Hello,

We rent out small robot cells to firms that glue bushings and bearings into housings. We need a centrifugal dispensing head that lays an even, metered ring of adhesive inside a bore. We would take 150 a year. Our customers change often, and the heads get bumped.

It must coat bores from 16 mm up, with the ring as deep as 15 mm below the mouth of a 16 mm bore. The adhesives are anaerobic and light-curing, up to 5 Pa·s. We need 0.5 to 6 ml/min, a thrower speed up to 8,000 rpm, 0 to 6 bar of feed and up to 20 bar of delivery. The flow should stay within 5 % as the adhesive warms, and stop without a drip.

The robot is a small collaborative arm with an ISO 9409-1-50-4-M6 flange. Please stay under 1.5 kg and within 350 mm high, 140 mm wide and 155 mm deep, plugs included but not cables. The dispensing point may lie at most 200 mm beyond the flange face. Anything beside the wrist must stay 60 mm from the flange's axis. Supply is 24 V, 52 W rated. Feed comes by 6 mm hose to a G1/8 port, and needles are standard Luer lock (ISO 80369-7).

A crash of 100 N from below or 50 N from the side, at the dispensing point, must not bend anything. Our fitters must be able to change whatever wears out soonest on site without teaching the robot again.

We aim to pay about 4,500 euros a head. I understand that you have sheet-metal work, printing, milling and turning in house, and suppliers for castings, mouldings, rubber, gears, grinding, heat treatment and electronics.

Regards,
Fleet purchasing

## Design

## What a 16 mm bore leaves room for

A spinning cup with holes at its foot throws the ring, and a fixed needle fills it. A 14 mm cup leaves 1 mm all round in the smallest bore. The needle must enter inside the cup's rim and stay within 8 mm of the spindle's axis for as far as the tool dips in. That decides the layout.

The crash loads act at the cup, on the end of a long thin spindle. The robot limits how far the tool may hang down and how close it may come to the wrist.

## Feeding a spinning cup from a fixed pump

| Choice | Option | Result at the brief's limits |
|---|---|---|
| Pump position | In line above a hollow spindle | 254 mm of spindle + 233 mm of pump = 487 mm; limit 350 |
| | Parallel, beside it | Axes at least 17 + 13.5 = 30.5 mm apart, so the needle must be bent; a Luer needle stops at no fixed angle and would miss the cup |
| | **Tilted beside it** | A straight needle reaches the cup |
| Metering | Timed valve on feed pressure | Half the viscosity gives twice the flow |
| | Pump in the cabinet | 1.5 m of 4 mm hose holds 19 ml, three minutes' flow, and stretches |
| | **Progressive cavity pump on the head** | Volume follows the turns, and it reverses to stop a drip |
| Spindle position | Hung below the flange | 254 mm of reach; limit 200 |
| | **Beside the wrist** | 172 mm |

The tilt is 15.5°. The pump's union ring then passes the spindle's nose with about 0.6 mm to spare when the stator is changed. Each extra degree would move the pump's plug about 5 mm outward, and three would use up nearly all the spare width.

The needle ends 5.2 mm above the cup's underside. It clears the cup's 11 mm lip by 0.9 mm. It crosses an 8 mm radius 19.9 mm up, so the holes, at 2.3 mm, reach 17.6 mm into a 16 mm bore.

## A cup that survives a bump

The cup has eight 1.2 mm holes and an inner lip that dams the film. At 8,000 rpm the film's head is ½ρω²(7² − 5.5²) ≈ 7 kPa, enough for about twice 6 ml/min at 5 Pa·s. Head falls with the square of speed, so full flow needs an estimated 5,200 rpm.

The cup is pressed on a 3 mm stem in a bought chuck. A 50 N side load at the holes acts 30.2 mm below the jaws: 50 × 30.2 / 2.65 mm³ = 570 MPa. Soft stainless would bend, so the stem is hardened 420, which yields above 1,000 MPa. The core of the shaft's M7 thread sees 50 × 52.7 / 22 mm³ = 120 MPa; even soft 420 yields above 300.

Two 608 bearings stand 60 mm apart. The lower one takes 50 × 139 / 60 = 116 N, against a static rating above 1 kN. An upward blow goes from the shaft's collar through this bearing and the bearing ring into the barrel. The jaw coupling has end clearance, so the blow misses the motor.

The steady torque is mainly seal drag, perhaps 5 N × 0.4 × 4 mm = 8 mN m. The 30 W brushless motor gives 36 mN m at 8,000 rpm, and the coupling is rated at 0.9 N m.

## Metering 0.05 ml a turn

The rotor is 3.6 mm thick with 0.5 mm eccentricity. The stator's slot leaves 5.7 mm² beside it; times the 8.8 mm pitch, that is 50 mm³ a turn. The motor's 7,500 rpm through 62:1 gives 121 rpm, or 6 ml/min. The stator is 3.2 pitches long, so each pitch holds about 6 of the 20 bar.

Pressure needs only 2 MPa × 50 mm³ / 2π = 16 mN m. Rubber friction is the real load, and must be measured. The drive gives 14 mN m × 62 × 0.7 = 0.6 N m. Its peak is limited to 0.8 N m, below the ratings of coupling (0.9), gearbox (1.2) and flexible shaft (1.5).

The flexible shaft lets the rotor orbit without joints that would wear in adhesive. A wave spring presses the drive bearings against one shoulder with 16 N/mm × 1.8 mm = 29 N, so the rotor doesn't float when it reverses.

At 5 Pa·s and 6 ml/min the 38 mm needle tube, 0.9 mm in bore, takes 8µLQ/πr⁴ ≈ 12 bar. If adhesive cures in it, only the stator's slip limits the pressure, and the needle could burst beside a fitter. No head may go to a customer until a pressure cut-off is fitted and has been shown to stop the pump at 20 bar. The motor's current can't show the pressure, as 20 bar takes only 16 of the drive's 600 mN m. Still to be worked out are a sensor between stator and needle that cured adhesive can't blind, its seat at the 11 mm end piece, and a lead of its own past the union ring, since all six poles of the pump's plug are taken. The model below doesn't have this cut-off yet.

## Holding both to the robot

A split clamp holds the 34 mm barrel and the pump's 18 mm acetal neck. Four M4 screws at 0.5 N m press with about 2.5 kN. Even if the neck took it all, that is 7 MPa. A 0.5 mm slit closes at wing and ear before the neck is crushed. A dowel sets the spindle's height, and the pump stands on a shoulder.

The flange's axis lies 85 mm behind the spindle's. The bracket is aluminium: the flange plate alone would weigh about 215 g more in steel, most of the mass margin. The arm is 14 mm thick. Even if the 6 mm strip above its window took the whole side crash, it would twist at 50 × 134 / 128 mm³ = 52 MPa; 6061-T6 yields at about 160 MPa in shear.

## What each piece is made of

At 150 a year, moulds for the plastic pieces would cost more than cutting them from bar. Only the stator needs a mould.

| Pieces | Material | Process | What it asks of the shape |
|---|---|---|---|
| Flange plate, barrel, nose, bearing ring, motor adapter, gearhead mount, motor tube, end cap, bearing housing, cup | Aluminium 6061-T6 | Turned, then drilled or milled | Round seats on one axis |
| Arm, saddle, front clamp | Aluminium 6061-T6 | Milled | Cutter radii in inner corners |
| Inlet and seal housings, bleed knob, inlet ring, end piece, Luer sleeve, motor sleeve and cap | Acetal | Turned; some milled | Low screw loads |
| Main shaft, stem, rotor | Stainless 420 | Turned; journals ground, helix polished | Run-outs and reliefs |
| Drive shaft, stator jacket | Stainless 316 | Turned; shaft ground | Thin wall where it is crimped |
| Spacer, union ring | Stainless 303 | Turned | – |
| Stator | FKM | Moulded in its jacket | Holes that the rubber fills |
| Two boards | FR4 | Etched, machine-placed | Round outline |

Acetal, stainless steel and FKM line the pump, because anaerobic adhesive sets against active metals. The white needle and pale acetal may let light through to light-curing adhesive; this must be measured, and opaque grades chosen if it sets.

Motors, gearbox, couplings, flexible shaft, bearings, seals, springs, chuck, connectors, elbow and needle are bought.

## Lines, assembly and service

The spindle has an M8 socket, the pump an M9 socket, each on a small board. The light-blocking hose runs up behind the pump. Lead plugs are connected just before each cap closes; neither cap turns on its leads.

The spindle is built upward from the nose: shaft and bearings, barrel, motor, sleeve and cap. The pump starts with its drive shaft and bearings; seals, rotor, inlet housing and stator follow from below, and the gearmotor from above. Both are laid in the saddle and clamped. Cup and stem follow, then plugs and hose.

To change the stator, the fitter removes cup, chuck, needle and union ring. The clamp stays shut, and the stem bottoms in the chuck again.

## Check against the brief

| Target | Verdict |
|---|---|
| 16 mm bore, ring 15 mm deep | Met: 14 mm cup, 17.6 mm |
| 0.5 to 6 ml/min | Not shown: displacement gives it at 10 to 120 rpm, but the drive's 121 rpm leaves 1 % for slip. If slip proves larger, the gearbox needs a lower ratio |
| 8,000 rpm | Met by the motor's rating; balance to be tested |
| 5 Pa·s | Needle takes 12 of the 20 bar; cup to be tested, with full flow only above about 5,200 rpm |
| 0 to 6 bar feed | At 0 bar missed for 5 Pa·s at 6 ml/min: 1.5 m of hose takes 1.2 bar, more than suction gives; such jobs need about 1.5 bar of feed, which the buyer must be asked to accept. At 6 bar housing joint met: 125 N against about 1,000 N of screw preload, a quarter of which would do after creep; shaft seals to be tested |
| 20 bar delivery | Missed: a blocked needle is still unguarded. Stator's hold and the plastic needle to be tested; the end piece sees 7 MPa |
| Flow within 5 %, no drip | To be tested |
| 350 × 140 × 155 mm | Met: 309 × 123 × 137 mm |
| 1.5 kg | Met by estimate: 1.25 kg |
| 200 mm reach, 60 mm from wrist axis | Met: 172 and 67 mm |
| 24 V, 52 W rated | To be tested: 30 + 11 = 41 W at the motors' shafts needs 79 % efficiency; failing that, the cabinet must limit both drives together |
| Flange, G1/8, Luer lock | Met as drawn: four M6 on 50 mm with 31.5 mm pilot; G1/8 thread; 6 % cone with two-start lock thread |
| Crash loads | Stem, shaft, bearings and arm met by calculation; the cup's 0.6 mm wall, its press fit and the chuck to be tested |
| Wearing part without re-teaching | To be tested |
| 4,500 euros | Not costed; bar stock, one mould and bought drives serve it |

Weak spots still open: stator friction and crimp strength are unproven, and must be measured before release. The robot must hold the bleed knob uppermost to let the air out; whether the cells leave room for that is a question to the buyer. Adhesive that passes the shaft seals leaves by a weep hole, which must be kept clean.

design.py (build123d, millimetres) builds the pieces and their assembly, and ends with product, the parts list, where each made piece names the folder of its shop programs. Its other words: bodies: what moves as one, the first standing still; joins: how the copies of a body hold; joints: a tree, each at 0 in the pose drawn; couples: gears, screws, belts and cables; cables: drawn only; order: each copy with the way it comes from, and how far; show: about six seconds of the product at work; stands: false if it is held, hung or bolted down; mounted: what a wall, door or bench holds; comes_out: pulls right out; flexes: a piece that bends as the hinge; hosted: borne by the machine named in part_of; part_of: the larger machine; in_place: wound, tied or threaded where it sits; yearly: how many are made in a year; spec: the ratings, loads, sizes and flows of such a product; drives: what moves each axis; tools: tool points with their payload; unit: two parts of one bought reducer or screw; tolerances: datums, sizes and fits that matter, by piece. Part 1 of 3:

FILE: design.py
"""Centrifugal dispensing head for a cobot: a spindle spins a cup, and a progressive cavity pump beside it meters adhesive into the cup."""
from math import asin, atan2, cos, degrees, hypot, radians, sin, sqrt, tan

from build123d import *


# ---------------------------------------------------------------- shop standards
EDGE = 0.3  # broken edge
LEAD = 0.5  # lead-in of pilots and seats
PILOT_PLAY = 0.03  # comes off each spigot
DOWEL_PRESS = {2: 0.02, 3: 0.02, 6: 0.03}  # a dowel's hole is reamed so much under size
PITCH = {2: 0.4, 2.5: 0.45, 3: 0.5, 4: 0.7, 6: 1.0}
CLEAR = {2: 2.4, 2.5: 2.9, 3: 3.4, 4: 4.5, 6: 6.6}
COUNTERBORE = {2: 4.2, 2.5: 5, 3: 6, 4: 7.5, 6: 11}
CAP_HEAD = {2: (3.8, 1.5), 2.5: (4.5, 2), 3: (5.5, 2.5), 4: (7, 3), 6: (10, 5)}  # ISO 4762: head, key
SET_KEY = {2: 0.9, 3: 1.5}  # ISO 4026
SET_SCREW, SET_SCREW_L, DIMPLE_D = 3, 5, 3.2  # holds each motor mount, the pump's drive and its end cap
SET_GROOVE = 0.5  # the motor mounts go in unseen, so their set screws bear in a groove that runs all round
KNURL_L = 4  # straight knurl on the pressed end of the stem, drawn plain
B608 = (8, 22, 7)  # bore, outside, width
B695 = (5, 13, 4)
BOARD_T = 1.6

# Jaw coupling, size 5, in both drives. The hubs' D-bores take the torque from the shafts' flats
HUB_D, HUB_L, JAW_GAP, JAW_L = 10, 5, 5, 4.5
COUPLING_L = 2 * HUB_L + JAW_GAP
MOTOR_SHAFT_D, DRIVEN_SHAFT_D, SHAFT_FLAT, FLAT_L = 4, 5, 0.5, 5.5

# ---------------------------------------------------------------- spindle: heights from the underside of the cup
CHUCK_Z, CHUCK_TOP, NOSE_Z, RING_Z, BARREL_Z, SLEEVE_Z, CAP_Z, CAP_TOP = 32.5, 53, 61, 103, 112, 192, 240, 254
BARREL_D, SLEEVE_D, CAP_D, CHUCK_D = 34, 35.5, 36, 16
CUP_D, CUP_H, CUP_MOUTH, CUP_HOLE_D, CUP_HOLE_Z, CUP_HOLES = 14, 11, 13, 1.2, 2.3, 8
CUP_FLOOR, CUP_BOSS_D, CUP_BOSS_H, CUP_STEM_BORE = 1.5, 4.6, 4, 2.97  # pressed on the stem's knurled end
# The mouth narrows beside the needle to a lip, which dams the spinning film 0.9 deep: at 8000 rpm the holes pass 6 ml a minute of 12 Pa s
CUP_LIP_D, CUP_LIP_Z, CUP_LIP_T, CUP_BORE = 11, 7, 0.5, 12.8
STEM_D, STEM_L = 3, 44
CHUCK_THREAD, FINE = 7, 0.75
NOSE_TIP_D, NOSE_CONE_L, NOSE_L = 16.5, 26, RING_Z - NOSE_Z
NOSE_SCREW, NOSE_SCREW_L, NOSE_PCD, SCALLOP_D, NOSE_SCREWS = 2.5, 30, 29, 5.5, (45, 135, 225, 315)
LOCK_Z, LOCK_D, LOCK_ANGLE, LOCK_PIN_D = 92, 5, -75, 4  # a pin through here holds the shaft while the chuck is set
SHAFT_Z, SEAL_Z, LOWER_Z, UPPER_Z, COUPLING_Z = 45.5, 66, 78, 138, 152
SEAL = (8, 14, 4)
SHAFT_D, SEAT_D, BEARING_W = B608
COLLAR_D, COLLAR_L, SHOULDER_D, END_PLAY, FLOAT, WAVE_ROOM = 11, 3, 18, 0.2, 1.5, 1
SPACER_D, SPACER_Z, SPACER_L = 12, LOWER_Z + BEARING_W, UPPER_Z - LOWER_Z - BEARING_W
NUT_Z, NUT_L = UPPER_Z + BEARING_W, 4
ADAPTER_Z, ADAPTER_D, ADAPTER_L, ADAPTER_SCREWS, ADAPTER_SCREW_L, MOTOR_BORE = 168, 27, 6, (30, 150), 4, 29
MOTOR_Z, MOTOR_D, MOTOR_L, MOTOR_PILOT, MOTOR_PCD = ADAPTER_Z + ADAPTER_L, 28, 56, 12, 19
MOTOR_SCREW, MOTOR_SCREW_SEAT, MOTOR_SCREWS = 2.5, 2.7, (90, 210, 330)
SLEEVE_THREAD, SLEEVE_THREAD_L, SLEEVE_L = 32, 6, CAP_Z - SLEEVE_Z
CAP_H, CAP_EDGE, CAP_BORE, CAP_ROOF = CAP_TOP - CAP_Z, 0.8, 27, 5
SOCKET_X, SOCKET_THREAD = -6, 8  # M8 circular connector, IEC 61076-2-104
SOCKET_NUT_AF, SOCKET_NUT_L = 10, 2.5  # backs the socket under the cap's roof
SPINDLE_BOARD_D, SPINDLE_BOARD_Z = 24, 245
SPINDLE_PINS = [(SOCKET_X + x, y) for x, y in ((0.5, 1.7), (-1.45, 1.075), (0.5, -1.7), (-1.45, -1.075))]  # poles 1 to 4 of IEC 61076-2-104
SPINDLE_PIN, PUMP_PIN = (1, 1.3), (0.6, 0.8)  # a socket's pin, and its hole in the board
SPINDLE_HEADER_X, PUMP_HEADER_Y = 3, 6.5  # where the motors' leads plug into the boards
PH_HEADER, PH_PLUG, PH_MATED = (5, 12, 6.6), (4, 9.8, 6.8), 8.6  # JST PH, 4 poles
SH_HEADER, SH_PLUG, SH_MATED = (8, 2.9, 4.2), (7, 2, 5), 6.3  # JST SH, 6 poles

# ---------------------------------------------------------------- pump: stations along its axis from the end of the Luer sleeve
TILT, PUMP_X, PUMP_Z = 15.5, -15, 47.6
END_S, UNION_S, INLET_S, PORT_S, SEAL_S, BEARING_S, TUBE_S, END_CAP_S, PUMP_TOP = 16, 38.5, 74.5, 84, 93, 106, 127.5, 225, 233
SQUARE, CORNER_D, TUBE_D, END_CAP_D, FOOT_L, FOOT_CONE_L = 27, 33, 26.5, 27.5, 7.5, 7
INLET_L, SEAL_L, BEARING_L, TUBE_L, END_CAP_H = SEAL_S - INLET_S, BEARING_S - SEAL_S, TUBE_S - BEARING_S, END_CAP_S - TUBE_S, PUMP_TOP - END_CAP_S
TIE, TIE_L, TIE_X, TIE_SEAT = 3, 35, 9, 3.2  # tightened to 0.15 N m, which the acetal bears for good
TIES = [(x * TIE_X, y * TIE_X) for x, y in ((1, 1), (-1, 1), (-1, -1), (1, -1))]
# The stator's slot is narrower than the rotor by its grip. The room that the rotor leaves in it carries 0.05 ml a turn
ECCENTRIC, ROTOR_D, ROTOR_PITCH, STATOR_PITCH, STATOR_GRIP = 0.5, 3.6, 4.4, 8.8, 0.2
ROTOR_S, ROTOR_L, ROTOR_NECK_L, ROTOR_HEAD_D, ROTOR_HEAD_L = 23.5, 29, 3, 4.8, 8.5
ROTOR_TOP, ROTOR_CENTRE_D = ROTOR_L + ROTOR_NECK_L + ROTOR_HEAD_L, 1.5
FLEX_D, FLEX_GRIP, FLEX_COVER_D, FLEX_COVER_GRIP = 3.2, 7.5, 3.7, 1.5  # core and cover bottom in sockets of rotor and drive shaft, which are crimped on both
STATOR_FLOOR_S, STATOR_ROOF_S, STATOR_LIP, STATOR_SQUEEZE = 24, 52, 2, 0.4
JACKET_S = STATOR_FLOOR_S + STATOR_LIP - STATOR_SQUEEZE
JACKET_L = STATOR_ROOF_S - STATOR_FLOOR_S - 2 * (STATOR_LIP - STATOR_SQUEEZE)
# The union ring clamps the jacket's head between end piece and housing, and the end piece stays clear of the neck: each lip is squeezed by the depth of its own pocket
JACKET_D, JACKET_BORE, JACKET_HEAD_D, JACKET_HEAD_S, JACKET_PLAY, NECK_END_S = 8.1, 6.9, 10, 43, 0.1, 43.5
JACKET_TOP_S, FOOT_LIP_D, TOP_LIP_D, LIP_ROOM_D = JACKET_S + JACKET_L, 7.6, 8.6, 9
ANCHOR_D, ANCHOR_PITCH, ANCHOR_ROWS = 2.5, 3.5, 4  # cross holes in the jacket, which the bonded rubber fills
KEY_W, KEY_L, KEY_R, KEYWAY_W, KEYS = 2, 6, 4.1, 2.1, (90, 270)  # two keys, DIN 6885 B, keep the stator from turning: 11 MPa on the acetal when the drive stalls
NECK_D, NECK_FILLET, UNION_THREAD, CHAMBER_D = 18, 2, 14, 7
INLET_FOOT_D, INLET_FOOT_L = 24.5, 2  # the face on which the pump stands in the clamp, and the cone above it
UNION_D, UNION_L, UNION_LIP, UNION_FLUTES, FLUTE_D, FLUTE_DEPTH = 16, 13, 2, 12, 4, 0.3
END_D = 11
END_FLANGE_D, OUTLET_D, OUTLET_ROOM_D = 12.6, 2.5, 5.9
# Male Luer lock, ISO 80369-7: the cone stands 2.1 proud of a collar with a right-hand thread of two starts
LUER_TIP_S, LUER_TIP_D, LUER_TAPER, LUER_CREST_D, LUER_ROOT_D, LUER_LEAD, LUER_FLANK, LUER_GROOVE_W = -2.1, 3.95, 0.06, 7, 8, 5, 25, 1.55
LUER_D, LUER_STEP, LUER_COLLAR_D, LUER_TURN = 9.5, 11, 10, -20
LUER_LOCK_L, LUER_RELIEF_D, LUER_THREAD, LUER_THREAD_S = 5.5, 8.1, 7, 8  # the lock thread runs out below the collar's own thread, which holds it on the end piece
WINDOW_S, WINDOW_W, WINDOW_L = 6.6, 1.5, 3
# The needle's hub, ISO 80369-7: mouth, barrel, and two lugs
HUB_MOUTH_D, HUB_BARREL_D, HUB_CONE_L, LUG_D, LUG_W, LUG_T = 4.28, 6.3, 7.5, 7.8, 3, 1
NEEDLE_L, NEEDLE_D, NEEDLE_HUB_L = 44, 1.3, 10  # it ends below the cup's lip
G18, G18_PITCH, PORT_CORE, PORT_THREAD_L, PORT_DEPTH, PORT_D = 9.728, 0.907, 8.8, 7, 8.5, 4  # G1/8, ISO 228
INLET_RING_D, INLET_RING_L, ELBOW_X, ELBOW_NUT_S, ELBOW_NUT_L, HOSE_D, HOSE_BORE = 14.5, 5, -25, 93, 10, 6, 4
INLET_SEAL, GLAND_D, GLAND_L, STUD_NECK_D, STUD_NECK_L = (8, 1.5), 10.7, 1.9, 8.3, 3.3  # an O-ring seals between the port's mouth and a plain neck of the elbow's stud
KNOB_D, KNOB_FLATS, KNOB_H, KNOB_BORE = 18, 12, 6, 4
BLEED_THREAD, BLEED_THREAD_L, BLEED_TAP_L, BLEED_DEPTH, BLEED_D, BLEED_SEAL = 8, 5.5, 6.3, 7.5, 2, (2.5, 1)
BLEED_BORE, BLEED_LEAD, BLEED_CROSS_D, BLEED_CROSS_Z, BLEED_OPEN = 4.2, 0.4, 1, 6.9, 1080
WEEP_D, SEAL_WEB = 2, 2  # what passes the shaft seals runs out of the pump's low side before it reaches the bearings
LIP_SEAL, SEAL_SPIGOT_D, SPIGOT_L, HOUSING_RING, HOUSING_RING_D, RING_ROOM = (5, 10, 3), 13, 2, (13, 1.25), 16.3, 1
BEARING_SPIGOT_D, PUMP_SEAT_D, PUMP_BEARING_W, PUMP_SHOULDER_D = 17, B695[1], B695[2], 11
DRIVE_S, PUMP_LOWER_S, PUMP_UPPER_S, PUMP_COUPLING_S = 84, 104, 112.5, 119
DRIVE_COLLAR_D = 6.5
# A wave spring under the lower outer ring holds the drive shaft up against the thrust shoulder, through both bearings, so that the rotor can't float when it reverses
PUMP_SPRING, SPRING_TURNS, SPRING_POCKET_D, SPRING_POCKET_L = (9.4, 12.4, 0.25), 3, 12.7, 1.5  # bore, outside, strip
DRIVE_SPIGOT_D, DRIVE_SPIGOT_L, DRIVE_SPIGOT_BORE, DUST_RING = 19, 8.8, 12, (17, 1.25)
DRIVE_SCREW_S, DRIVE_SCREWS = 121.3, (0, 90)
DUST_GROOVE_Z, DUST_GROOVE_W, DOWEL_D, DOWEL_L, DOWEL_AT = -3.2, 1.6, 2, 6, (9.5, -9.5)
MOUNT_S, MOUNT_D, MOUNT_L, MOUNT_LEAD, MOUNT_SCREWS, MOUNT_SCREW_Z = 130, 23, 7, 0.8, (45, 135), 4
GEAR_S, GEAR_D, GEAR_L, GEAR_PILOT, GEAR_PCD, GEAR_RATIO = MOUNT_S + MOUNT_L, 22, 30, 11, 17, 62
GEAR_SCREW, GEAR_SCREW_SEAT = 2, 2.2
PUMP_MOTOR_S, PUMP_MOTOR_L, ENCODER_L = GEAR_S + GEAR_L, 32, 6
END_CAP_FLATS, PUMP_SOCKET_THREAD = 6, 12
END_CAP_SPIGOT_L, END_CAP_BORE, END_CAP_SCREW_L, PUMP_SOCKET_FLAT = 6.5, 17, 3, 5.3
PUMP_BOARD_D, PUMP_BOARD_S, PUMP_PINS = 22, 218, [(2.2 * cos(radians(a)), 2.2 * sin(radians(a))) for a in range(0, 360, 60)]
PUMP_PLUG_S, PUMP_PLUG_D, PUMP_PLUG_NUT_L, PUMP_PLUG_L = 240, 14, 9, 30

# ---------------------------------------------------------------- bracket
BAND_Z, BAND_H, EAR_X, EAR_SCREW_X, SCREW_SPACING = 127.5, 24, 31, 25.5, 14
WING_S, WING_U, WING_SCREW_U, NOTCH_U, TONGUE_U, CROTCH_X = INLET_S - BAND_H / 2, -19, -14, 14.5, 12, -10
NOTCH_R, CROTCH_R = 2.2, 5.5  # the cutters' corners
CLAMP_T, PAD_T, PAD_X, BEVEL = 13, 20, 15.5, 5
# Each half stops so far short of the seats' axes, and presses on barrel and neck like a spring. Overtightened, wing and ear close before the acetal neck is crushed
CLAMP_GAP = 0.25
COVE_R = 6  # the seat's mouth, which clears the neck's fillet
BARREL_DOWEL, BARREL_DOWEL_L = 3, 10  # sets the spindle's height, and with it the cup's place under the needle
BRACKET_SCREW, CLAMP_SCREW_L, CLAMP_SCREW_SEAT = 4, 16, 9
BOSS_X, BOSS_Y, KEY_DEPTH, SADDLE_SCREW_SEAT, SADDLE_SCREW_L, ARM_SCREW_SPACING = 18, 27, 2.5, 21.5, 12, 14
ARM_T, ARM_TOP_W, ARM_WINDOW_D = 14, 28, 12
FLANGE_Y, FLANGE_Z, FLANGE_D, FLANGE_T = 85, 156, 63, 16
FLANGE_PCD, FLANGE_PILOT, FLANGE_PILOT_L, FLANGE_PIN, FLANGE_SCREW, FLANGE_SCREWS = 50, 31.5, 4, 6, 6, (45, 135, 225, 315)  # ISO 9409-1-50-4-M6
FLANGE_RECESS_D, FLANGE_FLOOR, FLANGE_SCREW_SEAT, FLANGE_PIN_DEPTH, FLANGE_PIN_L = 26, 10.5, 6, 7, 12

PUMP = Location((PUMP_X, 0, PUMP_Z), (0, -TILT, 0))


def on_pump(u, y, s):
    """A point of the pump, u across its axis and s along it, in the product's frame."""
    return [PUMP_X + u * cos(radians(TILT)) - s * sin(radians(TILT)), y, PUMP_Z + u * sin(radians(TILT)) + s * cos(radians(TILT))]


def on_band(u, s):
    """The same point seen from the front, from the middle of the spindle's band."""
    x, _, z = on_pump(u, 0, s)
    return x, z - BAND_Z


def circle_of(diameter, angles):
    return [(diameter / 2 * cos(radians(a)), diameter / 2 * sin(radians(a))) for a in angles]


def contour(*corners):
    """A turned contour of (diameter, z) from the bottom up. A third number chamfers that corner."""
    points = []
    for k, (d, z, *size) in enumerate(corners):
        if not size:
            points.append((d, z))
            continue
        for other in (corners[k - 1], corners[k + 1]):
            share = size[0] / hypot((other[0] - d) / 2, other[1] - z)
            points.append((d + (other[0] - d) * share, z + (other[1] - z) * share))
    return points


def bore(*corners):
    """The contour of a hollow. A third number on its first or last corner gives that mouth a lead-in."""
    (d0, z0, *first), *between, (d1, z1, *last) = corners
    start = [(d0 + 2 * first[0], z0), (d0, z0 + first[0])] if first else [(d0, z0)]
    end = [(d1, z1 - last[0]), (d1 + 2 * last[0], z1)] if last else [(d1, z1)]
    return contour(*start, *between, *end)


def section(points):
    """The half section between a contour and the axis."""
    points = [(0, points[0][1])] * (points[0][0] > 0) + list(points) + [(0, points[-1][1])] * (points[-1][0] > 0)
    with BuildSketch(Plane.XZ) as sketch:
        Polygon(*[(d / 2, z) for d, z in points], align=None)
    return sketch.sketch


def point_of(d):
    """Length of a twist drill's point."""
    return d / 2 / tan(radians(59))


def drill_depth(d, thread_length):
    return thread_length + 3 * PITCH[d]


def hole(*steps, point=False):
    """A stepped hole of (diameter, depth) that goes down from z = 0."""
    points, top = [], 0
    for d, depth in steps:
        points += [(d, -top), (d, -depth)]
        top = depth
    points += [(0, -top - point_of(steps[-1][0]))] * point
    with BuildPart() as tool:
        revolve(section(points[::-1]), Axis.Z)
    return tool.part


def tapped(d, length):
    return hole((d, length), (d - PITCH[d], drill_depth(d, length)), point=True)


def radial(angle, radius, z):
    """A place on the side of a round piece; its z points outward."""
    return Rot(0, 0, angle) * Location((radius, 0, z), (0, 90, 0))


def under(x, y, z):
    """A place on a face that looks down."""
    return Location((x, y, z), (180, 0, 0))


def square_flats(z0, z1):
    """What the mill takes off a round blank to leave the pump's square."""
    with BuildPart() as waste:
        with BuildSketch(Plane.XY.offset(z0)):
            Circle(CORNER_D)
            Rectangle(SQUARE, SQUARE, mode=Mode.SUBTRACT)
        extrude(amount=z1 - z0)
    return waste.part


# ================================================================ bracket
BAND_TOP_S = (BAND_Z + BAND_H / 2 - on_pump(NOTCH_U, 0, 0)[2]) / cos(radians(TILT))
NOTCH, TONGUE, CROTCH = on_band(NOTCH_U, WING_S + BAND_H / 2), on_band(TONGUE_U, WING_S - BAND_H / 2), (CROTCH_X, -BAND_H / 2)
CLAMP_OUTLINE = [(EAR_X, BAND_H / 2, 0), (*on_band(NOTCH_U, BAND_TOP_S), 0), (*NOTCH, NOTCH_R), (*on_band(WING_U, WING_S + BAND_H / 2), 0),
                 (*on_band(WING_U, WING_S - BAND_H / 2), 0), (*TONGUE, 0), (*CROTCH, CROTCH_R), (EAR_X, -BAND_H / 2, 0)]
CLAMP_SCREWS = [(EAR_SCREW_X, k * SCREW_SPACING / 2) for k in (1, -1)] + [on_band(WING_SCREW_U, WING_S + k * SCREW_SPACING / 2) for k in (1, -1)]
PAD_FOOT = PAD_X + PAD_T - CLAMP_T
PAD = [(-PAD_FOOT, CLAMP_T), (-PAD_X, PAD_T), (PAD_X, PAD_T), (PAD_FOOT, CLAMP_T)]
BEVEL_ANGLE = degrees(atan2(CROTCH[1] - TONGUE[1], CROTCH[0] - TONGUE[0]))
BEVEL_END = (CROTCH[0] - BEVEL / tan(radians(BEVEL_ANGLE)), CROTCH[1] - BEVEL)
NECK_SEAT = on_band(0, WING_S)
ARM_SCREWS = (-ARM_SCREW_SPACING / 2, ARM_SCREW_SPACING / 2)


def outline(corners, plane):
    """A sketch through (x, y, radius) corners."""
    with BuildSketch(plane) as sketch:
        Polygon(*[c[:2] for c in corners], align=None)
        for x, y, radius in corners:
            if radius:
                fillet(sketch.vertices().sort_by_distance((x, y, 0))[0], radius)
    return sketch.sketch


COVE_OFFSET = sqrt((COVE_R ** 2 - NECK_FILLET ** 2 / 2) / 2)
COVE = (NECK_D / 2 + NECK_FILLET / 2 - COVE_OFFSET, INLET_S - NECK_FILLET / 2 + COVE_OFFSET)


def seats():
    """The seats of the barrel and of the pump's neck, and the slit between the halves."""
    with BuildPart() as neck:
        revolve(section([(NECK_D, WING_S - BAND_H / 2 - 1), (NECK_D, COVE[1])]), Axis.Z)
        with BuildSketch(Plane.XZ):
            with Locations(COVE):
                Circle(COVE_R)
                Rectangle(2 * COVE_R, 2 * COVE_R, align=(Align.MIN, Align.MAX), mode=Mode.INTERSECT)
        revolve(axis=Axis.Z)
    with BuildPart() as both:
        Cylinder(BARREL_D / 2, 4 * BAND_H)
        Box(4 * EAR_X, 2 * CLAMP_GAP, 4 * BAND_H)
        with Locations(Pos(0, 0, -BAND_Z) * PUMP):
            add(neck.part)
    return both.part


def make_front_clamp():
    with BuildPart() as clamp:
        extrude(outline(CLAMP_OUTLINE, Plane.XZ), PAD_T, dir=(0, -1, 0))
        with BuildSketch(Plane.XY):
            Polygon((-80, 0), (-80, -CLAMP_T), *[(x, -t) for x, t in PAD], (80, -CLAMP_T), (80, 0), align=None)
        extrude(amount=2 * BAND_H, both=True, mode=Mode.INTERSECT)
        add(seats(), mode=Mode.SUBTRACT)
        # the bevel of the tongue beside the barrel
        along = Vector(cos(radians(BEVEL_ANGLE)), 0, sin(radians(BEVEL_ANGLE)))
        end = Plane((BEVEL_END[0], BEVEL - PAD_T, BEVEL_END[1]), x_dir=along, z_dir=(0, -1, 0))
        with Locations(end):
            Cone(0, BEVEL + 1, BEVEL + 1, align=(Align.CENTER, Align.CENTER, Align.MIN), mode=Mode.SUBTRACT)
        with BuildSketch(Plane(end.origin, x_dir=end.y_dir, z_dir=along)):
            Polygon((0, 0), (BEVEL + 1, BEVEL + 1), (-BEVEL - 1, BEVEL + 1), align=None)
        extrude(amount=-BAND_H, mode=Mode.SUBTRACT)
        with Locations(*[Location((x, -PAD_T, z), (90, 0, 0)) for x, z in CLAMP_SCREWS]):
            add(hole((COUNTERBORE[BRACKET_SCREW], PAD_T - CLAMP_SCREW_SEAT), (CLEAR[BRACKET_SCREW], PAD_T)), mode=Mode.SUBTRACT)
    return clamp.part


def make_saddle():
    with BuildPart() as saddle:
        extrude(outline(CLAMP_OUTLINE, Plane.XZ), BOSS_Y, dir=(0, 1, 0))
        with BuildSketch(Plane.XY):
            Polygon((-80, 0), (80, 0), (80, CLAMP_T), (BOSS_X, CLAMP_T), (BOSS_X, BOSS_Y), (-BOSS_X, BOSS_Y), (-BOSS_X, CLAMP_T), (-80, CLAMP_T), align=None)
            with Locations((0, BOSS_Y)):
                Rectangle(ARM_T, 2 * KEY_DEPTH, mode=Mode.SUBTRACT)
        extrude(amount=2 * BAND_H, both=True, mode=Mode.INTERSECT)
        add(seats(), mode=Mode.SUBTRACT)
        with Locations(*[Location((x, 0, z), (90, 0, 0)) for x, z in CLAMP_SCREWS]):
            add(hole((BRACKET_SCREW, BOSS_Y)), mode=Mode.SUBTRACT)
        with Locations(*[Location((0, 0, z), (90, 0, 0)) for z in ARM_SCREWS]):
            add(hole((COUNTERBORE[BRACKET_SCREW], SADDLE_SCREW_SEAT), (CLEAR[BRACKET_SCREW], BOSS_Y)), mode=Mode.SUBTRACT)
        with Locations(Rot(90, 0, 0)):
            add(hole((BARREL_DOWEL - DOWEL_PRESS[BARREL_DOWEL], BOSS_Y)), mode=Mode.SUBTRACT)
    return saddle.part


# The arm's origin is the middle of the end that sits in the saddle
ARM_Y, ARM_PLAY, ARM_THREAD_L = BOSS_Y - KEY_DEPTH, 0.06, 11
ARM_REACH, ARM_RISE = FLANGE_Y - ARM_Y, FLANGE_Z + KEY_DEPTH - BAND_Z
ARM_OUTLINE = [(0, -BAND_H / 2, 0), (42, -BAND_H / 2, 20), (ARM_REACH + ARM_TOP_W / 2, 14, 15), (ARM_REACH + ARM_TOP_W / 2, ARM_RISE, 0),
               (ARM_REACH - ARM_TOP_W / 2, ARM_RISE, 0), (ARM_REACH - ARM_TOP_W / 2, BAND_H / 2, 12), (0, BAND_H / 2, 0)]
ARM_WINDOW = (22, 43)


def make_arm():
    with BuildPart() as arm:
        extrude(outline(ARM_OUTLINE, Plane.YZ), (ARM_T - ARM_PLAY) / 2, both=True)
        with BuildSketch(Plane.YZ):
            with Locations((sum(ARM_WINDOW) / 2, 0)):
                SlotCenterToCenter(ARM_WINDOW[1] - ARM_WINDOW[0], ARM_WINDOW_D)
        extrude(amount=ARM_T, both=True, mode=Mode.SUBTRACT)
        with Locations(*[Location((0, 0, k), (90, 0, 0)) for k in ARM_SCREWS], *[(0, ARM_REACH + k, ARM_RISE) for k in ARM_SCREWS]):
            add(tapped(BRACKET_SCREW, ARM_THREAD_L), mode=Mode.SUBTRACT)
    return arm.part


FLANGE_TOP = FLANGE_T + FLANGE_PILOT_L
FLANGE_SKIN = contour((0, 0), (FLANGE_D, 0, LEAD), (FLANGE_D, FLANGE_T, LEAD), (FLANGE_PILOT - PILOT_PLAY, FLANGE_T), (FLANGE_PILOT - PILOT_PLAY, FLANGE_TOP, LEAD), (0, FLANGE_TOP))
FLANGE_BORE = bore((FLANGE_RECESS_D, FLANGE_FLOOR), (FLANGE_RECESS_D, FLANGE_TOP, EDGE))


def make_flange_plate():
    with BuildPart() as plate:
        revolve(section(FLANGE_SKIN), Axis.Z)
        revolve(section(FLANGE_BORE), Axis.Z, mode=Mode.SUBTRACT)
        Box(ARM_T, 2 * FLANGE_D, 2 * KEY_DEPTH, mode=Mode.SUBTRACT)
        with Locations(*[(0, k, FLANGE_FLOOR) for k in ARM_SCREWS]):
            add(hole((CLEAR[BRACKET_SCREW], FLANGE_FLOOR)), mode=Mode.SUBTRACT)
        with Locations(*[under(x, y, 0) for x, y in circle_of(FLANGE_PCD, FLANGE_SCREWS)]):
            add(hole((COUNTERBORE[FLANGE_SCREW], FLANGE_SCREW_SEAT), (CLEAR[FLANGE_SCREW], FLANGE_T)), mode=Mode.SUBTRACT)
        with Locations((0, FLANGE_PCD / 2, FLANGE_T)):
            add(hole((FLANGE_PIN - DOWEL_PRESS[FLANGE_PIN], FLANGE_T)), mode=Mode.SUBTRACT)
    return plate.part


# ================================================================ spindle
CUP_SKIN = contour((0, 0), (CUP_D, 0, LEAD), (CUP_D, CUP_H), (0, CUP_H))
CUP_HOLLOW = [(CUP_BORE, CUP_FLOOR), (CUP_BORE, CUP_LIP_Z), (CUP_LIP_D, CUP_LIP_Z), (CUP_LIP_D, CUP_LIP_Z + CUP_LIP_T), (CUP_MOUTH, CUP_H)]


def make_cup():
    with BuildPart() as cup:
        revolve(section(CUP_SKIN), Axis.Z)
        revolve(section(CUP_HOLLOW), Axis.Z, mode=Mode.SUBTRACT)
        revolve(section([(CUP_BOSS_D, CUP_FLOOR), (CUP_BOSS_D, CUP_BOSS_H)]), Axis.Z)
        with Locations((0, 0, CUP_H)):
            add(hole((CUP_STEM_BORE, CUP_H)), mode=Mode.SUBTRACT)
        with Locations(*[radial(k * 360 / CUP_HOLES, CUP_D / 2, CUP_HOLE_Z) for k in range(CUP_HOLES)]):
            add(hole((CUP_HOLE_D, 2)), mode=Mode.SUBTRACT)
    return cup.part


STEM_SKIN = contour((0, 0), (STEM_D, 0, EDGE), (STEM_D, STEM_L, EDGE), (0, STEM_L))


def make_stem():
    with BuildPart() as stem:
        revolve(section(STEM_SKIN), Axis.Z)
    return stem.part


NOSE_SEAT = LOWER_Z - END_PLAY - NOSE_Z
NOSE_SKIN = contour((0, 0), (NOSE_TIP_D, 0, LEAD), (BARREL_D, NOSE_CONE_L), (BARREL_D, NOSE_L, EDGE), (0, NOSE_L))
NOSE_BORE = bore((SHAFT_D + 0.5, 0), (SHAFT_D + 0.5, SEAL_Z - NOSE_Z), (SEAL[1], SEAL_Z - NOSE_Z), (SEAL[1], NOSE_SEAT - 1, LEAD), (SHOULDER_D, NOSE_SEAT - 1),
                 (SHOULDER_D, NOSE_SEAT), (SEAT_D, NOSE_SEAT), (SEAT_D, NOSE_L, LEAD))


def make_nose():
    with BuildPart() as nose:
        revolve(section(NOSE_SKIN), Axis.Z)
        revolve(section(NOSE_BORE), Axis.Z, mode=Mode.SUBTRACT)
        with Locations(*[under(x, y, 0) for x, y in circle_of(NOSE_PCD, NOSE_SCREWS)]):
            add(hole((SCALLOP_D, NOSE_CONE_L), (CLEAR[NOSE_SCREW], NOSE_L)), mode=Mode.SUBTRACT)
        with Locations(radial(LOCK_ANGLE, BARREL_D / 2, LOCK_Z - NOSE_Z)):
            add(hole((LOCK_D, BARREL_D / 2)), mode=Mode.SUBTRACT)
    return nose.part


# The ring's two spigots centre nose and barrel. The lower one takes a collision from the fixed bearing into the barrel;
# the upper one carries the wave washer, which preloads the bearings back to back
WAVE_Z = UPPER_Z - WAVE_ROOM
RING_L, RING_DOWN, RING_UP, RING_PILOT = BARREL_Z - RING_Z, SPACER_Z - RING_Z, WAVE_Z - RING_Z, SEAT_D - PILOT_PLAY
RING_SKIN = contour((0, RING_DOWN), (RING_PILOT, RING_DOWN, LEAD), (RING_PILOT, 0), (BARREL_D, 0, EDGE), (BARREL_D, RING_L, EDGE), (RING_PILOT, RING_L), (RING_PILOT, RING_UP, LEAD), (0, RING_UP))
RING_BORE = bore((SHOULDER_D, RING_DOWN), (SHOULDER_D, RING_UP))
RING_LOCK_HOLES = [LOCK_ANGLE + k * 90 for k in range(4)]  # one lines up at each of the ring's four screw positions


def make_bearing_ring():
    with BuildPart() as ring:
        revolve(section(RING_SKIN), Axis.Z)
        revolve(section(RING_BORE), Axis.Z, mode=Mode.SUBTRACT)
        with Locations(*[(x, y, RING_L) for x, y in circle_of(NOSE_PCD, NOSE_SCREWS)]):
            add(hole((CLEAR[NOSE_SCREW], RING_L)), mode=Mode.SUBTRACT)
        with Locations(*[radial(a, SEAT_D / 2, LOCK_Z - RING_Z) for a in RING_LOCK_HOLES]):
            add(hole((LOCK_D, 5)), mode=Mode.SUBTRACT)
    return ring.part


BARREL_L, BARREL_THREAD_L = SLEEVE_Z - BARREL_Z, 6.5
BARREL_TOP, BEARING_ROOF, ADAPTER_SEAT = BARREL_L + SLEEVE_THREAD_L, NUT_Z + FLOAT - BARREL_Z, ADAPTER_Z - BARREL_Z
SLEEVE_RELIEF_D, RELIEF_W = SLEEVE_THREAD - 1.1, 1.5
BARREL_SKIN = contour((0, 0), (BARREL_D, 0, EDGE), (BARREL_D, BARREL_L), (SLEEVE_RELIEF_D, BARREL_L), (SLEEVE_RELIEF_D, BARREL_L + RELIEF_W), (SLEEVE_THREAD, BARREL_L + RELIEF_W),
                      (SLEEVE_THREAD, BARREL_TOP, LEAD), (0, BARREL_TOP))
BARREL_BORE = bore((SEAT_D, 0, LEAD), (SEAT_D, BEARING_ROOF), (SHOULDER_D, BEARING_ROOF), (SHOULDER_D, ADAPTER_SEAT), (ADAPTER_D, ADAPTER_SEAT),
                   (ADAPTER_D, ADAPTER_SEAT + ADAPTER_L - LEAD), (MOTOR_BORE, ADAPTER_SEAT + ADAPTER_L), (MOTOR_BORE, BARREL_TOP, EDGE))
BARREL_DOWEL_HOLE = (BARREL_DOWEL + 0.1, 3)


def make_barrel():
    with BuildPart() as barrel:
        revolve(section(BARREL_SKIN), Axis.Z)
        revolve(section(BARREL_BORE), Axis.Z, mode=Mode.SUBTRACT)
        with Locations(*[under(x, y, 0) for x, y in circle_of(NOSE_PCD, NOSE_SCREWS)]):
            add(tapped(NOSE_SCREW, BARREL_THREAD_L), mode=Mode.SUBTRACT)
        with Locations(*[radial(a, BARREL_D / 2, ADAPTER_SEAT + ADAPTER_L / 2) for a in ADAPTER_SCREWS]):
            add(hole((SET_SCREW, 5)), mode=Mode.SUBTRACT)
        with Locations(radial(90, BARREL_D / 2, BAND_Z - BARREL_Z)):
            add(hole(BARREL_DOWEL_HOLE, point=True), mode=Mode.SUBTRACT)
    return barrel.part


SHAFT_L, CHUCK_THREAD_L, SHAFT_NECK = COUPLING_Z + HUB_L - SHAFT_Z, 9.5, 11.5
LOWER_SEAT, NUT_RELIEF, NUT_THREAD_END = LOWER_Z - SHAFT_Z, NUT_Z - SHAFT_Z - 1.2, NUT_Z + NUT_L + 1.5 - SHAFT_Z
NUT_RELIEF_D = SHAFT_D - 1.1
SHAFT_SKIN = contour((0, 0), (CHUCK_THREAD, 0, LEAD), (CHUCK_THREAD, SHAFT_NECK), (SHAFT_D, SHAFT_NECK + 1), (SHAFT_D, LOWER_SEAT - COLLAR_L), (COLLAR_D, LOWER_SEAT - COLLAR_L, EDGE),
                     (COLLAR_D, LOWER_SEAT, EDGE), (SHAFT_D, LOWER_SEAT), (SHAFT_D, NUT_RELIEF), (NUT_RELIEF_D, NUT_RELIEF), (NUT_RELIEF_D, NUT_RELIEF + RELIEF_W), (SHAFT_D, NUT_RELIEF + RELIEF_W),
                     (SHAFT_D, NUT_THREAD_END, LEAD), (DRIVEN_SHAFT_D, NUT_THREAD_END), (DRIVEN_SHAFT_D, SHAFT_L, EDGE), (0, SHAFT_L))
CENTRE_D = 2  # centre holes, 60 degrees
SHAFT_WAIST = (SHAFT_D - 0.1, LOWER_SEAT + BEARING_W + 3, UPPER_Z - SHAFT_Z - 3)  # the lower bearing slides freely between the two seats


def flat(d, z0, z1):
    """The flat on the +x side of a shaft that a hub's set screw bears on."""
    with BuildPart() as waste:
        with Locations((d / 2 - SHAFT_FLAT, 0, z0)):
            Box(d, d, z1 - z0, align=(Align.MIN, Align.CENTER, Align.MIN))
    return waste.part


def waist(d, z0, z1):
    """What the grinder takes off a shaft to leave it thinner between two heights."""
    with BuildPart() as waste:
        with BuildSketch(Plane.XY.offset(z0)):
            Circle(d)
            Circle(d / 2, mode=Mode.SUBTRACT)
        extrude(amount=z1 - z0)
    return waste.part


def centre_hole(d, z, way):
    return section([(d, z), (0, z + way * d / 2 / tan(radians(30)))][::way])


def make_main_shaft():
    with BuildPart() as shaft:
        revolve(section(SHAFT_SKIN), Axis.Z)
        revolve(centre_hole(CENTRE_D, SHAFT_L, -1), Axis.Z, mode=Mode.SUBTRACT)
        add(flat(DRIVEN_SHAFT_D, SHAFT_L - FLAT_L, SHAFT_L), mode=Mode.SUBTRACT)
        add(waist(*SHAFT_WAIST), mode=Mode.SUBTRACT)
    return shaft.part


SPACER_SKIN = contour((0, 0), (SPACER_D, 0, EDGE), (SPACER_D, SPACER_L, EDGE), (0, SPACER_L))
SPACER_HOLES = (LOCK_Z - SPACER_Z, SPACER_L - LOCK_Z + SPACER_Z)  # for the lock pin, whichever way up it goes on; through both walls, for balance
SPACER_BORE = bore((SHAFT_D + 0.1, 0, EDGE), (SHAFT_D + 0.1, SPACER_L, EDGE))


def make_spacer():
    with BuildPart() as spacer:
        revolve(section(SPACER_SKIN), Axis.Z)
        revolve(section(SPACER_BORE), Axis.Z, mode=Mode.SUBTRACT)
        with Locations(*[radial(LOCK_ANGLE, SPACER_D / 2, z) for z in SPACER_HOLES]):
            add(hole((LOCK_PIN_D, SPACER_D)), mode=Mode.SUBTRACT)
    return spacer.part


def mount_skin(d, length, lead, screw_z):
    """A motor mount that slides into a bore of diameter d, with the groove for its set screws."""
    pilot, floor, low, high = d - PILOT_PLAY, d - 2 * SET_GROOVE, screw_z - DIMPLE_D / 2, screw_z + DIMPLE_D / 2
    return contour((0, 0), (pilot, 0, lead), (pilot, low), (floor, low), (floor, high), (pilot, high), (pilot, length, EDGE), (0, length))


ADAPTER_SKIN = mount_skin(ADAPTER_D, ADAPTER_L, LEAD, ADAPTER_L / 2)
ADAPTER_BORE = bore((MOTOR_PILOT, 0, EDGE), (MOTOR_PILOT, ADAPTER_L, EDGE))


def make_motor_adapter():
    with BuildPart() as adapter:
        revolve(section(ADAPTER_SKIN), Axis.Z)
        revolve(section(ADAPTER_BORE), Axis.Z, mode=Mode.SUBTRACT)
        with Locations(*[under(x, y, 0) for x, y in circle_of(MOTOR_PCD, MOTOR_SCREWS)]):
            add(hole((COUNTERBORE[MOTOR_SCREW], MOTOR_SCREW_SEAT), (CLEAR[MOTOR_SCREW], ADAPTER_L)), mode=Mode.SUBTRACT)
    return adapter.part


SLEEVE_CORE, SLEEVE_TAP_L = SLEEVE_THREAD - FINE, SLEEVE_THREAD_L + 1.5
SLEEVE_SKIN = contour((0, 0), (SLEEVE_D, 0, EDGE), (SLEEVE_D, SLEEVE_L, EDGE), (0, SLEEVE_L))
SLEEVE_BORE = bore((SLEEVE_THREAD, 0), (SLEEVE_THREAD, SLEEVE_TAP_L), (SLEEVE_CORE, SLEEVE_TAP_L), (SLEEVE_CORE, SLEEVE_L - SLEEVE_TAP_L), (SLEEVE_THREAD, SLEEVE_L - SLEEVE_TAP_L), (SLEEVE_THREAD, SLEEVE_L))


def make_motor_sleeve():
    """A turnbuckle: its upper thread is left-handed, so that it draws the cap down without twisting the leads."""
    with BuildPart() as sleeve:
        revolve(section(SLEEVE_SKIN), Axis.Z)
        revolve(section(SLEEVE_BORE), Axis.Z, mode=Mode.SUBTRACT)
    return sleeve.part


CAP_SKIN = contour((0, -SLEEVE_THREAD_L), (SLEEVE_THREAD, -SLEEVE_THREAD_L, LEAD), (SLEEVE_THREAD, -RELIEF_W), (SLEEVE_RELIEF_D, -RELIEF_W), (SLEEVE_RELIEF_D, 0), (CAP_D, 0, EDGE), (CAP_D, CAP_H, CAP_EDGE), (0, CAP_H))
CAP_ROOM = bore((CAP_BORE, -SLEEVE_THREAD_L, EDGE), (CAP_BORE, CAP_H - CAP_ROOF))


def make_motor_cap():
    with BuildPart() as cap:
        revolve(section(CAP_SKIN), Axis.Z)
        revolve(section(CAP_ROOM), Axis.Z, mode=Mode.SUBTRACT)
        with Locations((SOCKET_X, 0, CAP_H)):
            add(hole((SOCKET_THREAD, CAP_ROOF)), mode=Mode.SUBTRACT)
    return cap.part


def round_board(d, pins, pin):
    with BuildPart() as board:
        with BuildSketch():
            Circle(d / 2)
            with Locations(*pins):
                Circle(pin[1] / 2, mode=Mode.SUBTRACT)
        extrude(amount=BOARD_T)
    return board.part


def make_spindle_board():
    return round_board(SPINDLE_BOARD_D, SPINDLE_PINS, SPINDLE_PIN)


# ================================================================ pump
def make_pump_board():
    return round_board(PUMP_BOARD_D, PUMP_PINS, PUMP_PIN)


# The cap is pushed straight into the tube, so that the leads aren't wound up, and the flat in its hole keeps the socket from turning
END_CAP_ROOF, END_CAP_PILOT, END_CAP_SCREW_Z, END_CAP_SCREW_TIP = 5, MOUNT_D - PILOT_PLAY, -3.5, TUBE_D / 2 - END_CAP_SCREW_L
PUMP_SOCKET_HOLE, PUMP_SOCKET_HOLE_FLAT, PUMP_SOCKET_HOLE_R, PUMP_SOCKET_NUT_L = PUMP_SOCKET_THREAD + 0.2, PUMP_SOCKET_FLAT + 0.1, 1.6, 3.5
END_CAP_SKIN = contour((0, -END_CAP_SPIGOT_L), (END_CAP_PILOT, -END_CAP_SPIGOT_L, LEAD), (END_CAP_PILOT, 0), (END_CAP_D, 0, EDGE), (END_CAP_D, END_CAP_H, LEAD), (0, END_CAP_H))
END_CAP_ROOM = bore((END_CAP_BORE, -END_CAP_SPIGOT_L, EDGE), (END_CAP_BORE, END_CAP_H - END_CAP_ROOF))


def d_shape(d, flat_at, corner=0):
    """A circle with a flat on its +x side."""
    with BuildSketch() as shape:
        Circle(d / 2)
        with Locations((flat_at, 0)):
            Rectangle(d, d, align=(Align.MIN, Align.CENTER), mode=Mode.SUBTRACT)
        if corner:
            fillet(shape.vertices().group_by(Axis.X)[-1], corner)
    return shape.sketch


def make_end_cap():
    with BuildPart() as cap:
        revolve(section(END_CAP_SKIN), Axis.Z)
        revolve(section(END_CAP_ROOM), Axis.Z, mode=Mode.SUBTRACT)
        with BuildSketch():
            RegularPolygon(TUBE_D / 2, END_CAP_FLATS, major_radius=False, rotation=30)
        extrude(amount=END_CAP_H, both=True, mode=Mode.INTERSECT)
        extrude(d_shape(PUMP_SOCKET_HOLE, PUMP_SOCKET_HOLE_FLAT, PUMP_SOCKET_HOLE_R), END_CAP_H, mode=Mode.SUBTRACT)
        with Locations(*[radial(a, MOUNT_D / 2, END_CAP_SCREW_Z) for a in MOUNT_SCREWS]):
            add(hole((DIMPLE_D, MOUNT_D / 2 - END_CAP_SCREW_TIP)), mode=Mode.SUBTRACT)
    return cap.part


DRIVE_PILOT, MOUNT_SEAT = DRIVE_SPIGOT_D - PILOT_PLAY, MOUNT_S - TUBE_S
TUBE_SKIN = contour((0, -DRIVE_SPIGOT_L), (DRIVE_PILOT, -DRIVE_SPIGOT_L, LEAD), (DRIVE_PILOT, DUST_GROOVE_Z), (DUST_RING[0], DUST_GROOVE_Z), (DUST_RING[0], DUST_GROOVE_Z + DUST_GROOVE_W),
                    (DRIVE_PILOT, DUST_GROOVE_Z + DUST_GROOVE_W), (DRIVE_PILOT, 0), (CORNER_D, 0, EDGE), (CORNER_D, FOOT_L), (TUBE_D, FOOT_L + FOOT_CONE_L), (TUBE_D, TUBE_L, EDGE), (0, TUBE_L))
TUBE_BORE = bore((DRIVE_SPIGOT_BORE, -DRIVE_SPIGOT_L), (DRIVE_SPIGOT_BORE, MOUNT_SEAT), (MOUNT_D, MOUNT_SEAT), (MOUNT_D, TUBE_L, EDGE))
DRIVE_SCREW_TIP, DOWEL_DEPTH = SQUARE / 2 - SET_SCREW_L, 4


def make_motor_tube():
    with BuildPart() as tube:
        revolve(section(TUBE_SKIN), Axis.Z)
        revolve(section(TUBE_BORE), Axis.Z, mode=Mode.SUBTRACT)
        add(square_flats(0, FOOT_L + FOOT_CONE_L), mode=Mode.SUBTRACT)
        with Locations(*[radial(a, DRIVE_SPIGOT_D / 2, DRIVE_SCREW_S - TUBE_S) for a in DRIVE_SCREWS]):
            add(hole((DIMPLE_D, DRIVE_SPIGOT_D / 2 - DRIVE_SCREW_TIP)), mode=Mode.SUBTRACT)
        with Locations(*[radial(a, CORNER_D / 2, MOUNT_SEAT + MOUNT_SCREW_Z) for a in MOUNT_SCREWS]):
            add(hole((SET_SCREW, 7)), mode=Mode.SUBTRACT)
        with Locations(*[radial(a, TUBE_D / 2, TUBE_L + END_CAP_SCREW_Z) for a in MOUNT_SCREWS]):
            add(hole((SET_SCREW, 3)), mode=Mode.SUBTRACT)
        with Locations(under(*DOWEL_AT, 0)):
            add(hole((DOWEL_D + 0.1, DOWEL_DEPTH), point=True), mode=Mode.SUBTRACT)
    return tube.part


MOUNT_SKIN = mount_skin(MOUNT_D, MOUNT_L, MOUNT_LEAD, MOUNT_SCREW_Z)
MOUNT_BORE = bore((GEAR_PILOT, 0), (GEAR_PILOT, MOUNT_L, EDGE))


def make_gearhead_mount():
    with BuildPart() as mount:
        revolve(section(MOUNT_SKIN), Axis.Z)
        revolve(section(MOUNT_BORE), Axis.Z, mode=Mode.SUBTRACT)
        with Locations(*[under(x, y, 0) for x, y in circle_of(GEAR_PCD, MOTOR_SCREWS)]):
            add(hole((COUNTERBORE[GEAR_SCREW], GEAR_SCREW_SEAT), (CLEAR[GEAR_SCREW], MOUNT_L)), mode=Mode.SUBTRACT)
    return mount.part


THRUST_SEAT, DRIVE_FLOOR, TIE_THREAD_L = PUMP_UPPER_S + PUMP_BEARING_W - BEARING_S, BEARING_L - DRIVE_SPIGOT_L - 0.3, 8
BEARING_SKIN = contour((0, -SPIGOT_L), (BEARING_SPIGOT_D - PILOT_PLAY, -SPIGOT_L, EDGE), (BEARING_SPIGOT_D - PILOT_PLAY, 0), (CORNER_D, 0, EDGE), (CORNER_D, BEARING_L, EDGE), (0, BEARING_L))
BEARING_BORE = bore((PUMP_SEAT_D, -SPIGOT_L, EDGE), (PUMP_SEAT_D, THRUST_SEAT), (PUMP_SHOULDER_D, THRUST_SEAT), (PUMP_SHOULDER_D, DRIVE_FLOOR), (DRIVE_SPIGOT_D, DRIVE_FLOOR), (DRIVE_SPIGOT_D, BEARING_L, 0.8))


def make_bearing_housing():
    with BuildPart() as housing:
        revolve(section(BEARING_SKIN), Axis.Z)
        revolve(section(BEARING_BORE), Axis.Z, mode=Mode.SUBTRACT)
        add(square_flats(0, BEARING_L), mode=Mode.SUBTRACT)
        with Locations(*[under(x, y, 0) for x, y in TIES]):
            add(tapped(TIE, TIE_THREAD_L), mode=Mode.SUBTRACT)
        with Locations(*[radial(a, SQUARE / 2, DRIVE_SCREW_S - BEARING_S) for a in DRIVE_SCREWS]):
            add(hole((SET_SCREW, 6)), mode=Mode.SUBTRACT)
        with Locations((*DOWEL_AT, BEARING_L)):
            add(hole((DOWEL_D - DOWEL_PRESS[DOWEL_D], DOWEL_DEPTH + 1), point=True), mode=Mode.SUBTRACT)
    return housing.part


SEAL_FLOOR, SEAL_ROOF, SEAL_PILOT = SEAL_L - SPIGOT_L - END_PLAY, 2 * LIP_SEAL[2] - SPIGOT_L + 0.2, SEAL_SPIGOT_D - PILOT_PLAY
SEAL_SKIN = contour((0, -SPIGOT_L), (SEAL_PILOT, -SPIGOT_L, EDGE), (SEAL_PILOT, 0), (CORNER_D, 0, EDGE), (CORNER_D, SEAL_L, EDGE), (0, SEAL_L))
DRAIN_FLOOR, SPRING_SEAT = SEAL_ROOF + SEAL_WEB, SEAL_FLOOR - SPRING_POCKET_L
SEAL_BORE = bore((LIP_SEAL[1], -SPIGOT_L, EDGE), (LIP_SEAL[1], SEAL_ROOF), (LIP_SEAL[0] + 0.6, SEAL_ROOF), (LIP_SEAL[0] + 0.6, DRAIN_FLOOR), (PUMP_SHOULDER_D, DRAIN_FLOOR), (PUMP_SHOULDER_D, SPRING_SEAT),
                 (SPRING_POCKET_D, SPRING_SEAT), (SPRING_POCKET_D, SEAL_FLOOR), (BEARING_SPIGOT_D, SEAL_FLOOR), (BEARING_SPIGOT_D, SEAL_L, EDGE))
WEEP, WEEP_L = radial(180, SQUARE / 2, DRAIN_FLOOR + WEEP_D / 2 + 0.2), (SQUARE - PUMP_SHOULDER_D) / 2 + 1


def make_seal_housing():
    with BuildPart() as housing:
        revolve(section(SEAL_SKIN), Axis.Z)
        revolve(section(SEAL_BORE), Axis.Z, mode=Mode.SUBTRACT)
        add(square_flats(0, SEAL_L), mode=Mode.SUBTRACT)
        with Locations(*[(x, y, SEAL_L) for x, y in TIES]):
            add(hole((CLEAR[TIE], SEAL_L)), mode=Mode.SUBTRACT)
        with Locations(WEEP):
            add(hole((WEEP_D, WEEP_L)), mode=Mode.SUBTRACT)
    return housing.part


NECK_END, NECK_SHOULDER, PORT_Z = NECK_END_S - INLET_S, UNION_S + UNION_L + 0.5 - INLET_S, PORT_S - INLET_S
UNION_RELIEF_D, KEYWAY_END = UNION_THREAD - 1.4, JACKET_HEAD_S + KEY_L - INLET_S

INLET_SKIN = contour((0, NECK_END), (UNION_THREAD, NECK_END, 0.7), (UNION_THREAD, NECK_SHOULDER - 2), (UNION_RELIEF_D, NECK_SHOULDER - 2), (UNION_RELIEF_D, NECK_SHOULDER), (NECK_D, NECK_SHOULDER, LEAD), (NECK_D, 0),
                     (INLET_FOOT_D, 0), (CORNER_D, INLET_FOOT_L), (CORNER_D, INLET_L, EDGE), (0, INLET_L))
INLET_BORE = bore((JACKET_HEAD_D + JACKET_PLAY, NECK_END, EDGE), (JACKET_HEAD_D + JACKET_PLAY, JACKET_TOP_S - INLET_S), (LIP_ROOM_D, JACKET_TOP_S - INLET_S),
                  (LIP_ROOM_D, STATOR_ROOF_S - INLET_S), (CHAMBER_D, STATOR_ROOF_S - INLET_S), (CHAMBER_D, INLET_L - SPIGOT_L - 0.2),
                  (SEAL_SPIGOT_D, INLET_L - SPIGOT_L - 0.2), (SEAL_SPIGOT_D, INLET_L - RING_ROOM), (HOUSING_RING_D, INLET_L - RING_ROOM), (HOUSING_RING_D, INLET_L))
PORT, BLEED = radial(180, SQUARE / 2, PORT_Z), radial(-90, SQUARE / 2, PORT_Z)


def make_inlet_housing():
    with BuildPart() as housing:
        revolve(section(INLET_SKIN), Axis.Z)
        fillet(housing.edges().filter_by(GeomType.CIRCLE).filter_by_position(Axis.Z, -0.1, 0.1).sort_by(SortBy.RADIUS)[0], NECK_FILLET)
        revolve(section(INLET_BORE), Axis.Z, mode=Mode.SUBTRACT)
        add(square_flats(0, INLET_L), mode=Mode.SUBTRACT)
        with Locations(*[under(x, y, -NECK_FILLET) for x, y in TIES]):
            add(hole((COUNTERBORE[TIE], NECK_FILLET + TIE_SEAT), (CLEAR[TIE], NECK_FILLET + INLET_L)), mode=Mode.SUBTRACT)
        with Locations(PORT):
            add(hole((GLAND_D, GLAND_L), (G18, PORT_THREAD_L), (PORT_CORE, PORT_DEPTH), (PORT_D, SQUARE / 2)), mode=Mode.SUBTRACT)
            Cone(GLAND_D / 2, GLAND_D / 2 + EDGE, EDGE, align=(Align.CENTER, Align.CENTER, Align.MAX), mode=Mode.SUBTRACT)
        with Locations(BLEED):
            add(hole((BLEED_THREAD, BLEED_TAP_L), (BLEED_THREAD - FINE, BLEED_DEPTH), (BLEED_BORE, SQUARE / 2)), mode=Mode.SUBTRACT)
        with Locations(BLEED * Pos(0, 0, -BLEED_DEPTH)):
            Cone(BLEED_BORE / 2, BLEED_BORE / 2 + BLEED_LEAD, BLEED_LEAD, align=(Align.CENTER, Align.CENTER, Align.MAX), mode=Mode.SUBTRACT)
        with BuildSketch(Plane.XZ):
            with Locations((0, NECK_END)):
                SlotCenterToCenter(2 * (KEYWAY_END - NECK_END), KEYWAY_W, rotation=90)
        extrude(amount=NECK_D, both=True, mode=Mode.SUBTRACT)
    return housing.part


INLET_RING_SKIN = contour((0, 0), (INLET_RING_D, 0, EDGE), (INLET_RING_D, INLET_RING_L, EDGE), (0, INLET_RING_L))
INLET_RING_BORE, INLET_RING_FLATS = bore((G18, 0), (G18, INLET_RING_L)), 13


def make_inlet_ring():
    """A locknut: the elbow is turned upright, and the ring is then jammed against the housing, where it shuts the O-ring in."""
    with BuildPart() as ring:
        revolve(section(INLET_RING_SKIN), Axis.Z)
        revolve(section(INLET_RING_BORE), Axis.Z, mode=Mode.SUBTRACT)
        Box(2 * INLET_RING_D, INLET_RING_FLATS, 4 * INLET_RING_L, mode=Mode.INTERSECT)
    return ring.part


# The knob's stopper carries an O-ring in a groove, and seals in a reamed bore. Three turns draw it out, and air leaves by the cross hole and the bore.
# The robot holds the knob uppermost for this, so that the bore is the highest point of the chamber
BLEED_RELIEF_D, STOPPER_D, STOPPER_LIP_D, STOPPER_TIP = BLEED_THREAD - 1.1, BLEED_BORE - 0.1, 3.6, -9.9
STOPPER_GROOVE_D, STOPPER_GROOVE = BLEED_SEAL[0] + 0.1, (-9.3, -8)
KNOB_SKIN = contour((0, STOPPER_TIP), (STOPPER_LIP_D, STOPPER_TIP, 0.2), (STOPPER_LIP_D, STOPPER_GROOVE[0]), (STOPPER_GROOVE_D, STOPPER_GROOVE[0]), (STOPPER_GROOVE_D, STOPPER_GROOVE[1]), (STOPPER_D, STOPPER_GROOVE[1]),
                    (STOPPER_D, -BLEED_THREAD_L), (BLEED_THREAD, -BLEED_THREAD_L, LEAD), (BLEED_THREAD, -RELIEF_W), (BLEED_RELIEF_D, -RELIEF_W), (BLEED_RELIEF_D, 0),
                    (KNOB_D, 0, EDGE), (KNOB_D, KNOB_H, LEAD), (0, KNOB_H))
KNOB_HOLE = [(KNOB_BORE, KNOB_H), (BLEED_D, KNOB_H + BLEED_CROSS_Z)]


def make_bleed_knob():
    with BuildPart() as knob:
        revolve(section(KNOB_SKIN), Axis.Z)
        Box(2 * KNOB_D, KNOB_FLATS, 4 * KNOB_H, mode=Mode.INTERSECT)
        with Locations((0, 0, KNOB_H)):
            add(hole(*KNOB_HOLE, point=True), mode=Mode.SUBTRACT)
        with Locations(radial(0, STOPPER_D / 2, -BLEED_CROSS_Z)):
            add(hole((BLEED_CROSS_D, STOPPER_D)), mode=Mode.SUBTRACT)
    return knob.part


DRIVE_L, DRIVE_COLLAR = PUMP_COUPLING_S + HUB_L - DRIVE_S, (PUMP_LOWER_S + PUMP_BEARING_W - DRIVE_S, PUMP_UPPER_S - DRIVE_S)
DRIVE_SKIN = contour((0, 0), (DRIVEN_SHAFT_D - 0.4, 0), (DRIVEN_SHAFT_D, 1), (DRIVEN_SHAFT_D, DRIVE_COLLAR[0]), (DRIVE_COLLAR_D, DRIVE_COLLAR[0]), (DRIVE_COLLAR_D, DRIVE_COLLAR[1]), (DRIVEN_SHAFT_D, DRIVE_COLLAR[1]),
                     (DRIVEN_SHAFT_D, DRIVE_L, EDGE), (0, DRIVE_L))
SEAL_LAND = (DRIVEN_SHAFT_D - PILOT_PLAY, 0.5, PUMP_LOWER_S - DRIVE_S - 0.5)  # the lower bearing passes it without scoring it
FLEX_SOCKET = [(FLEX_COVER_D, FLEX_COVER_GRIP), (FLEX_D, FLEX_GRIP)]
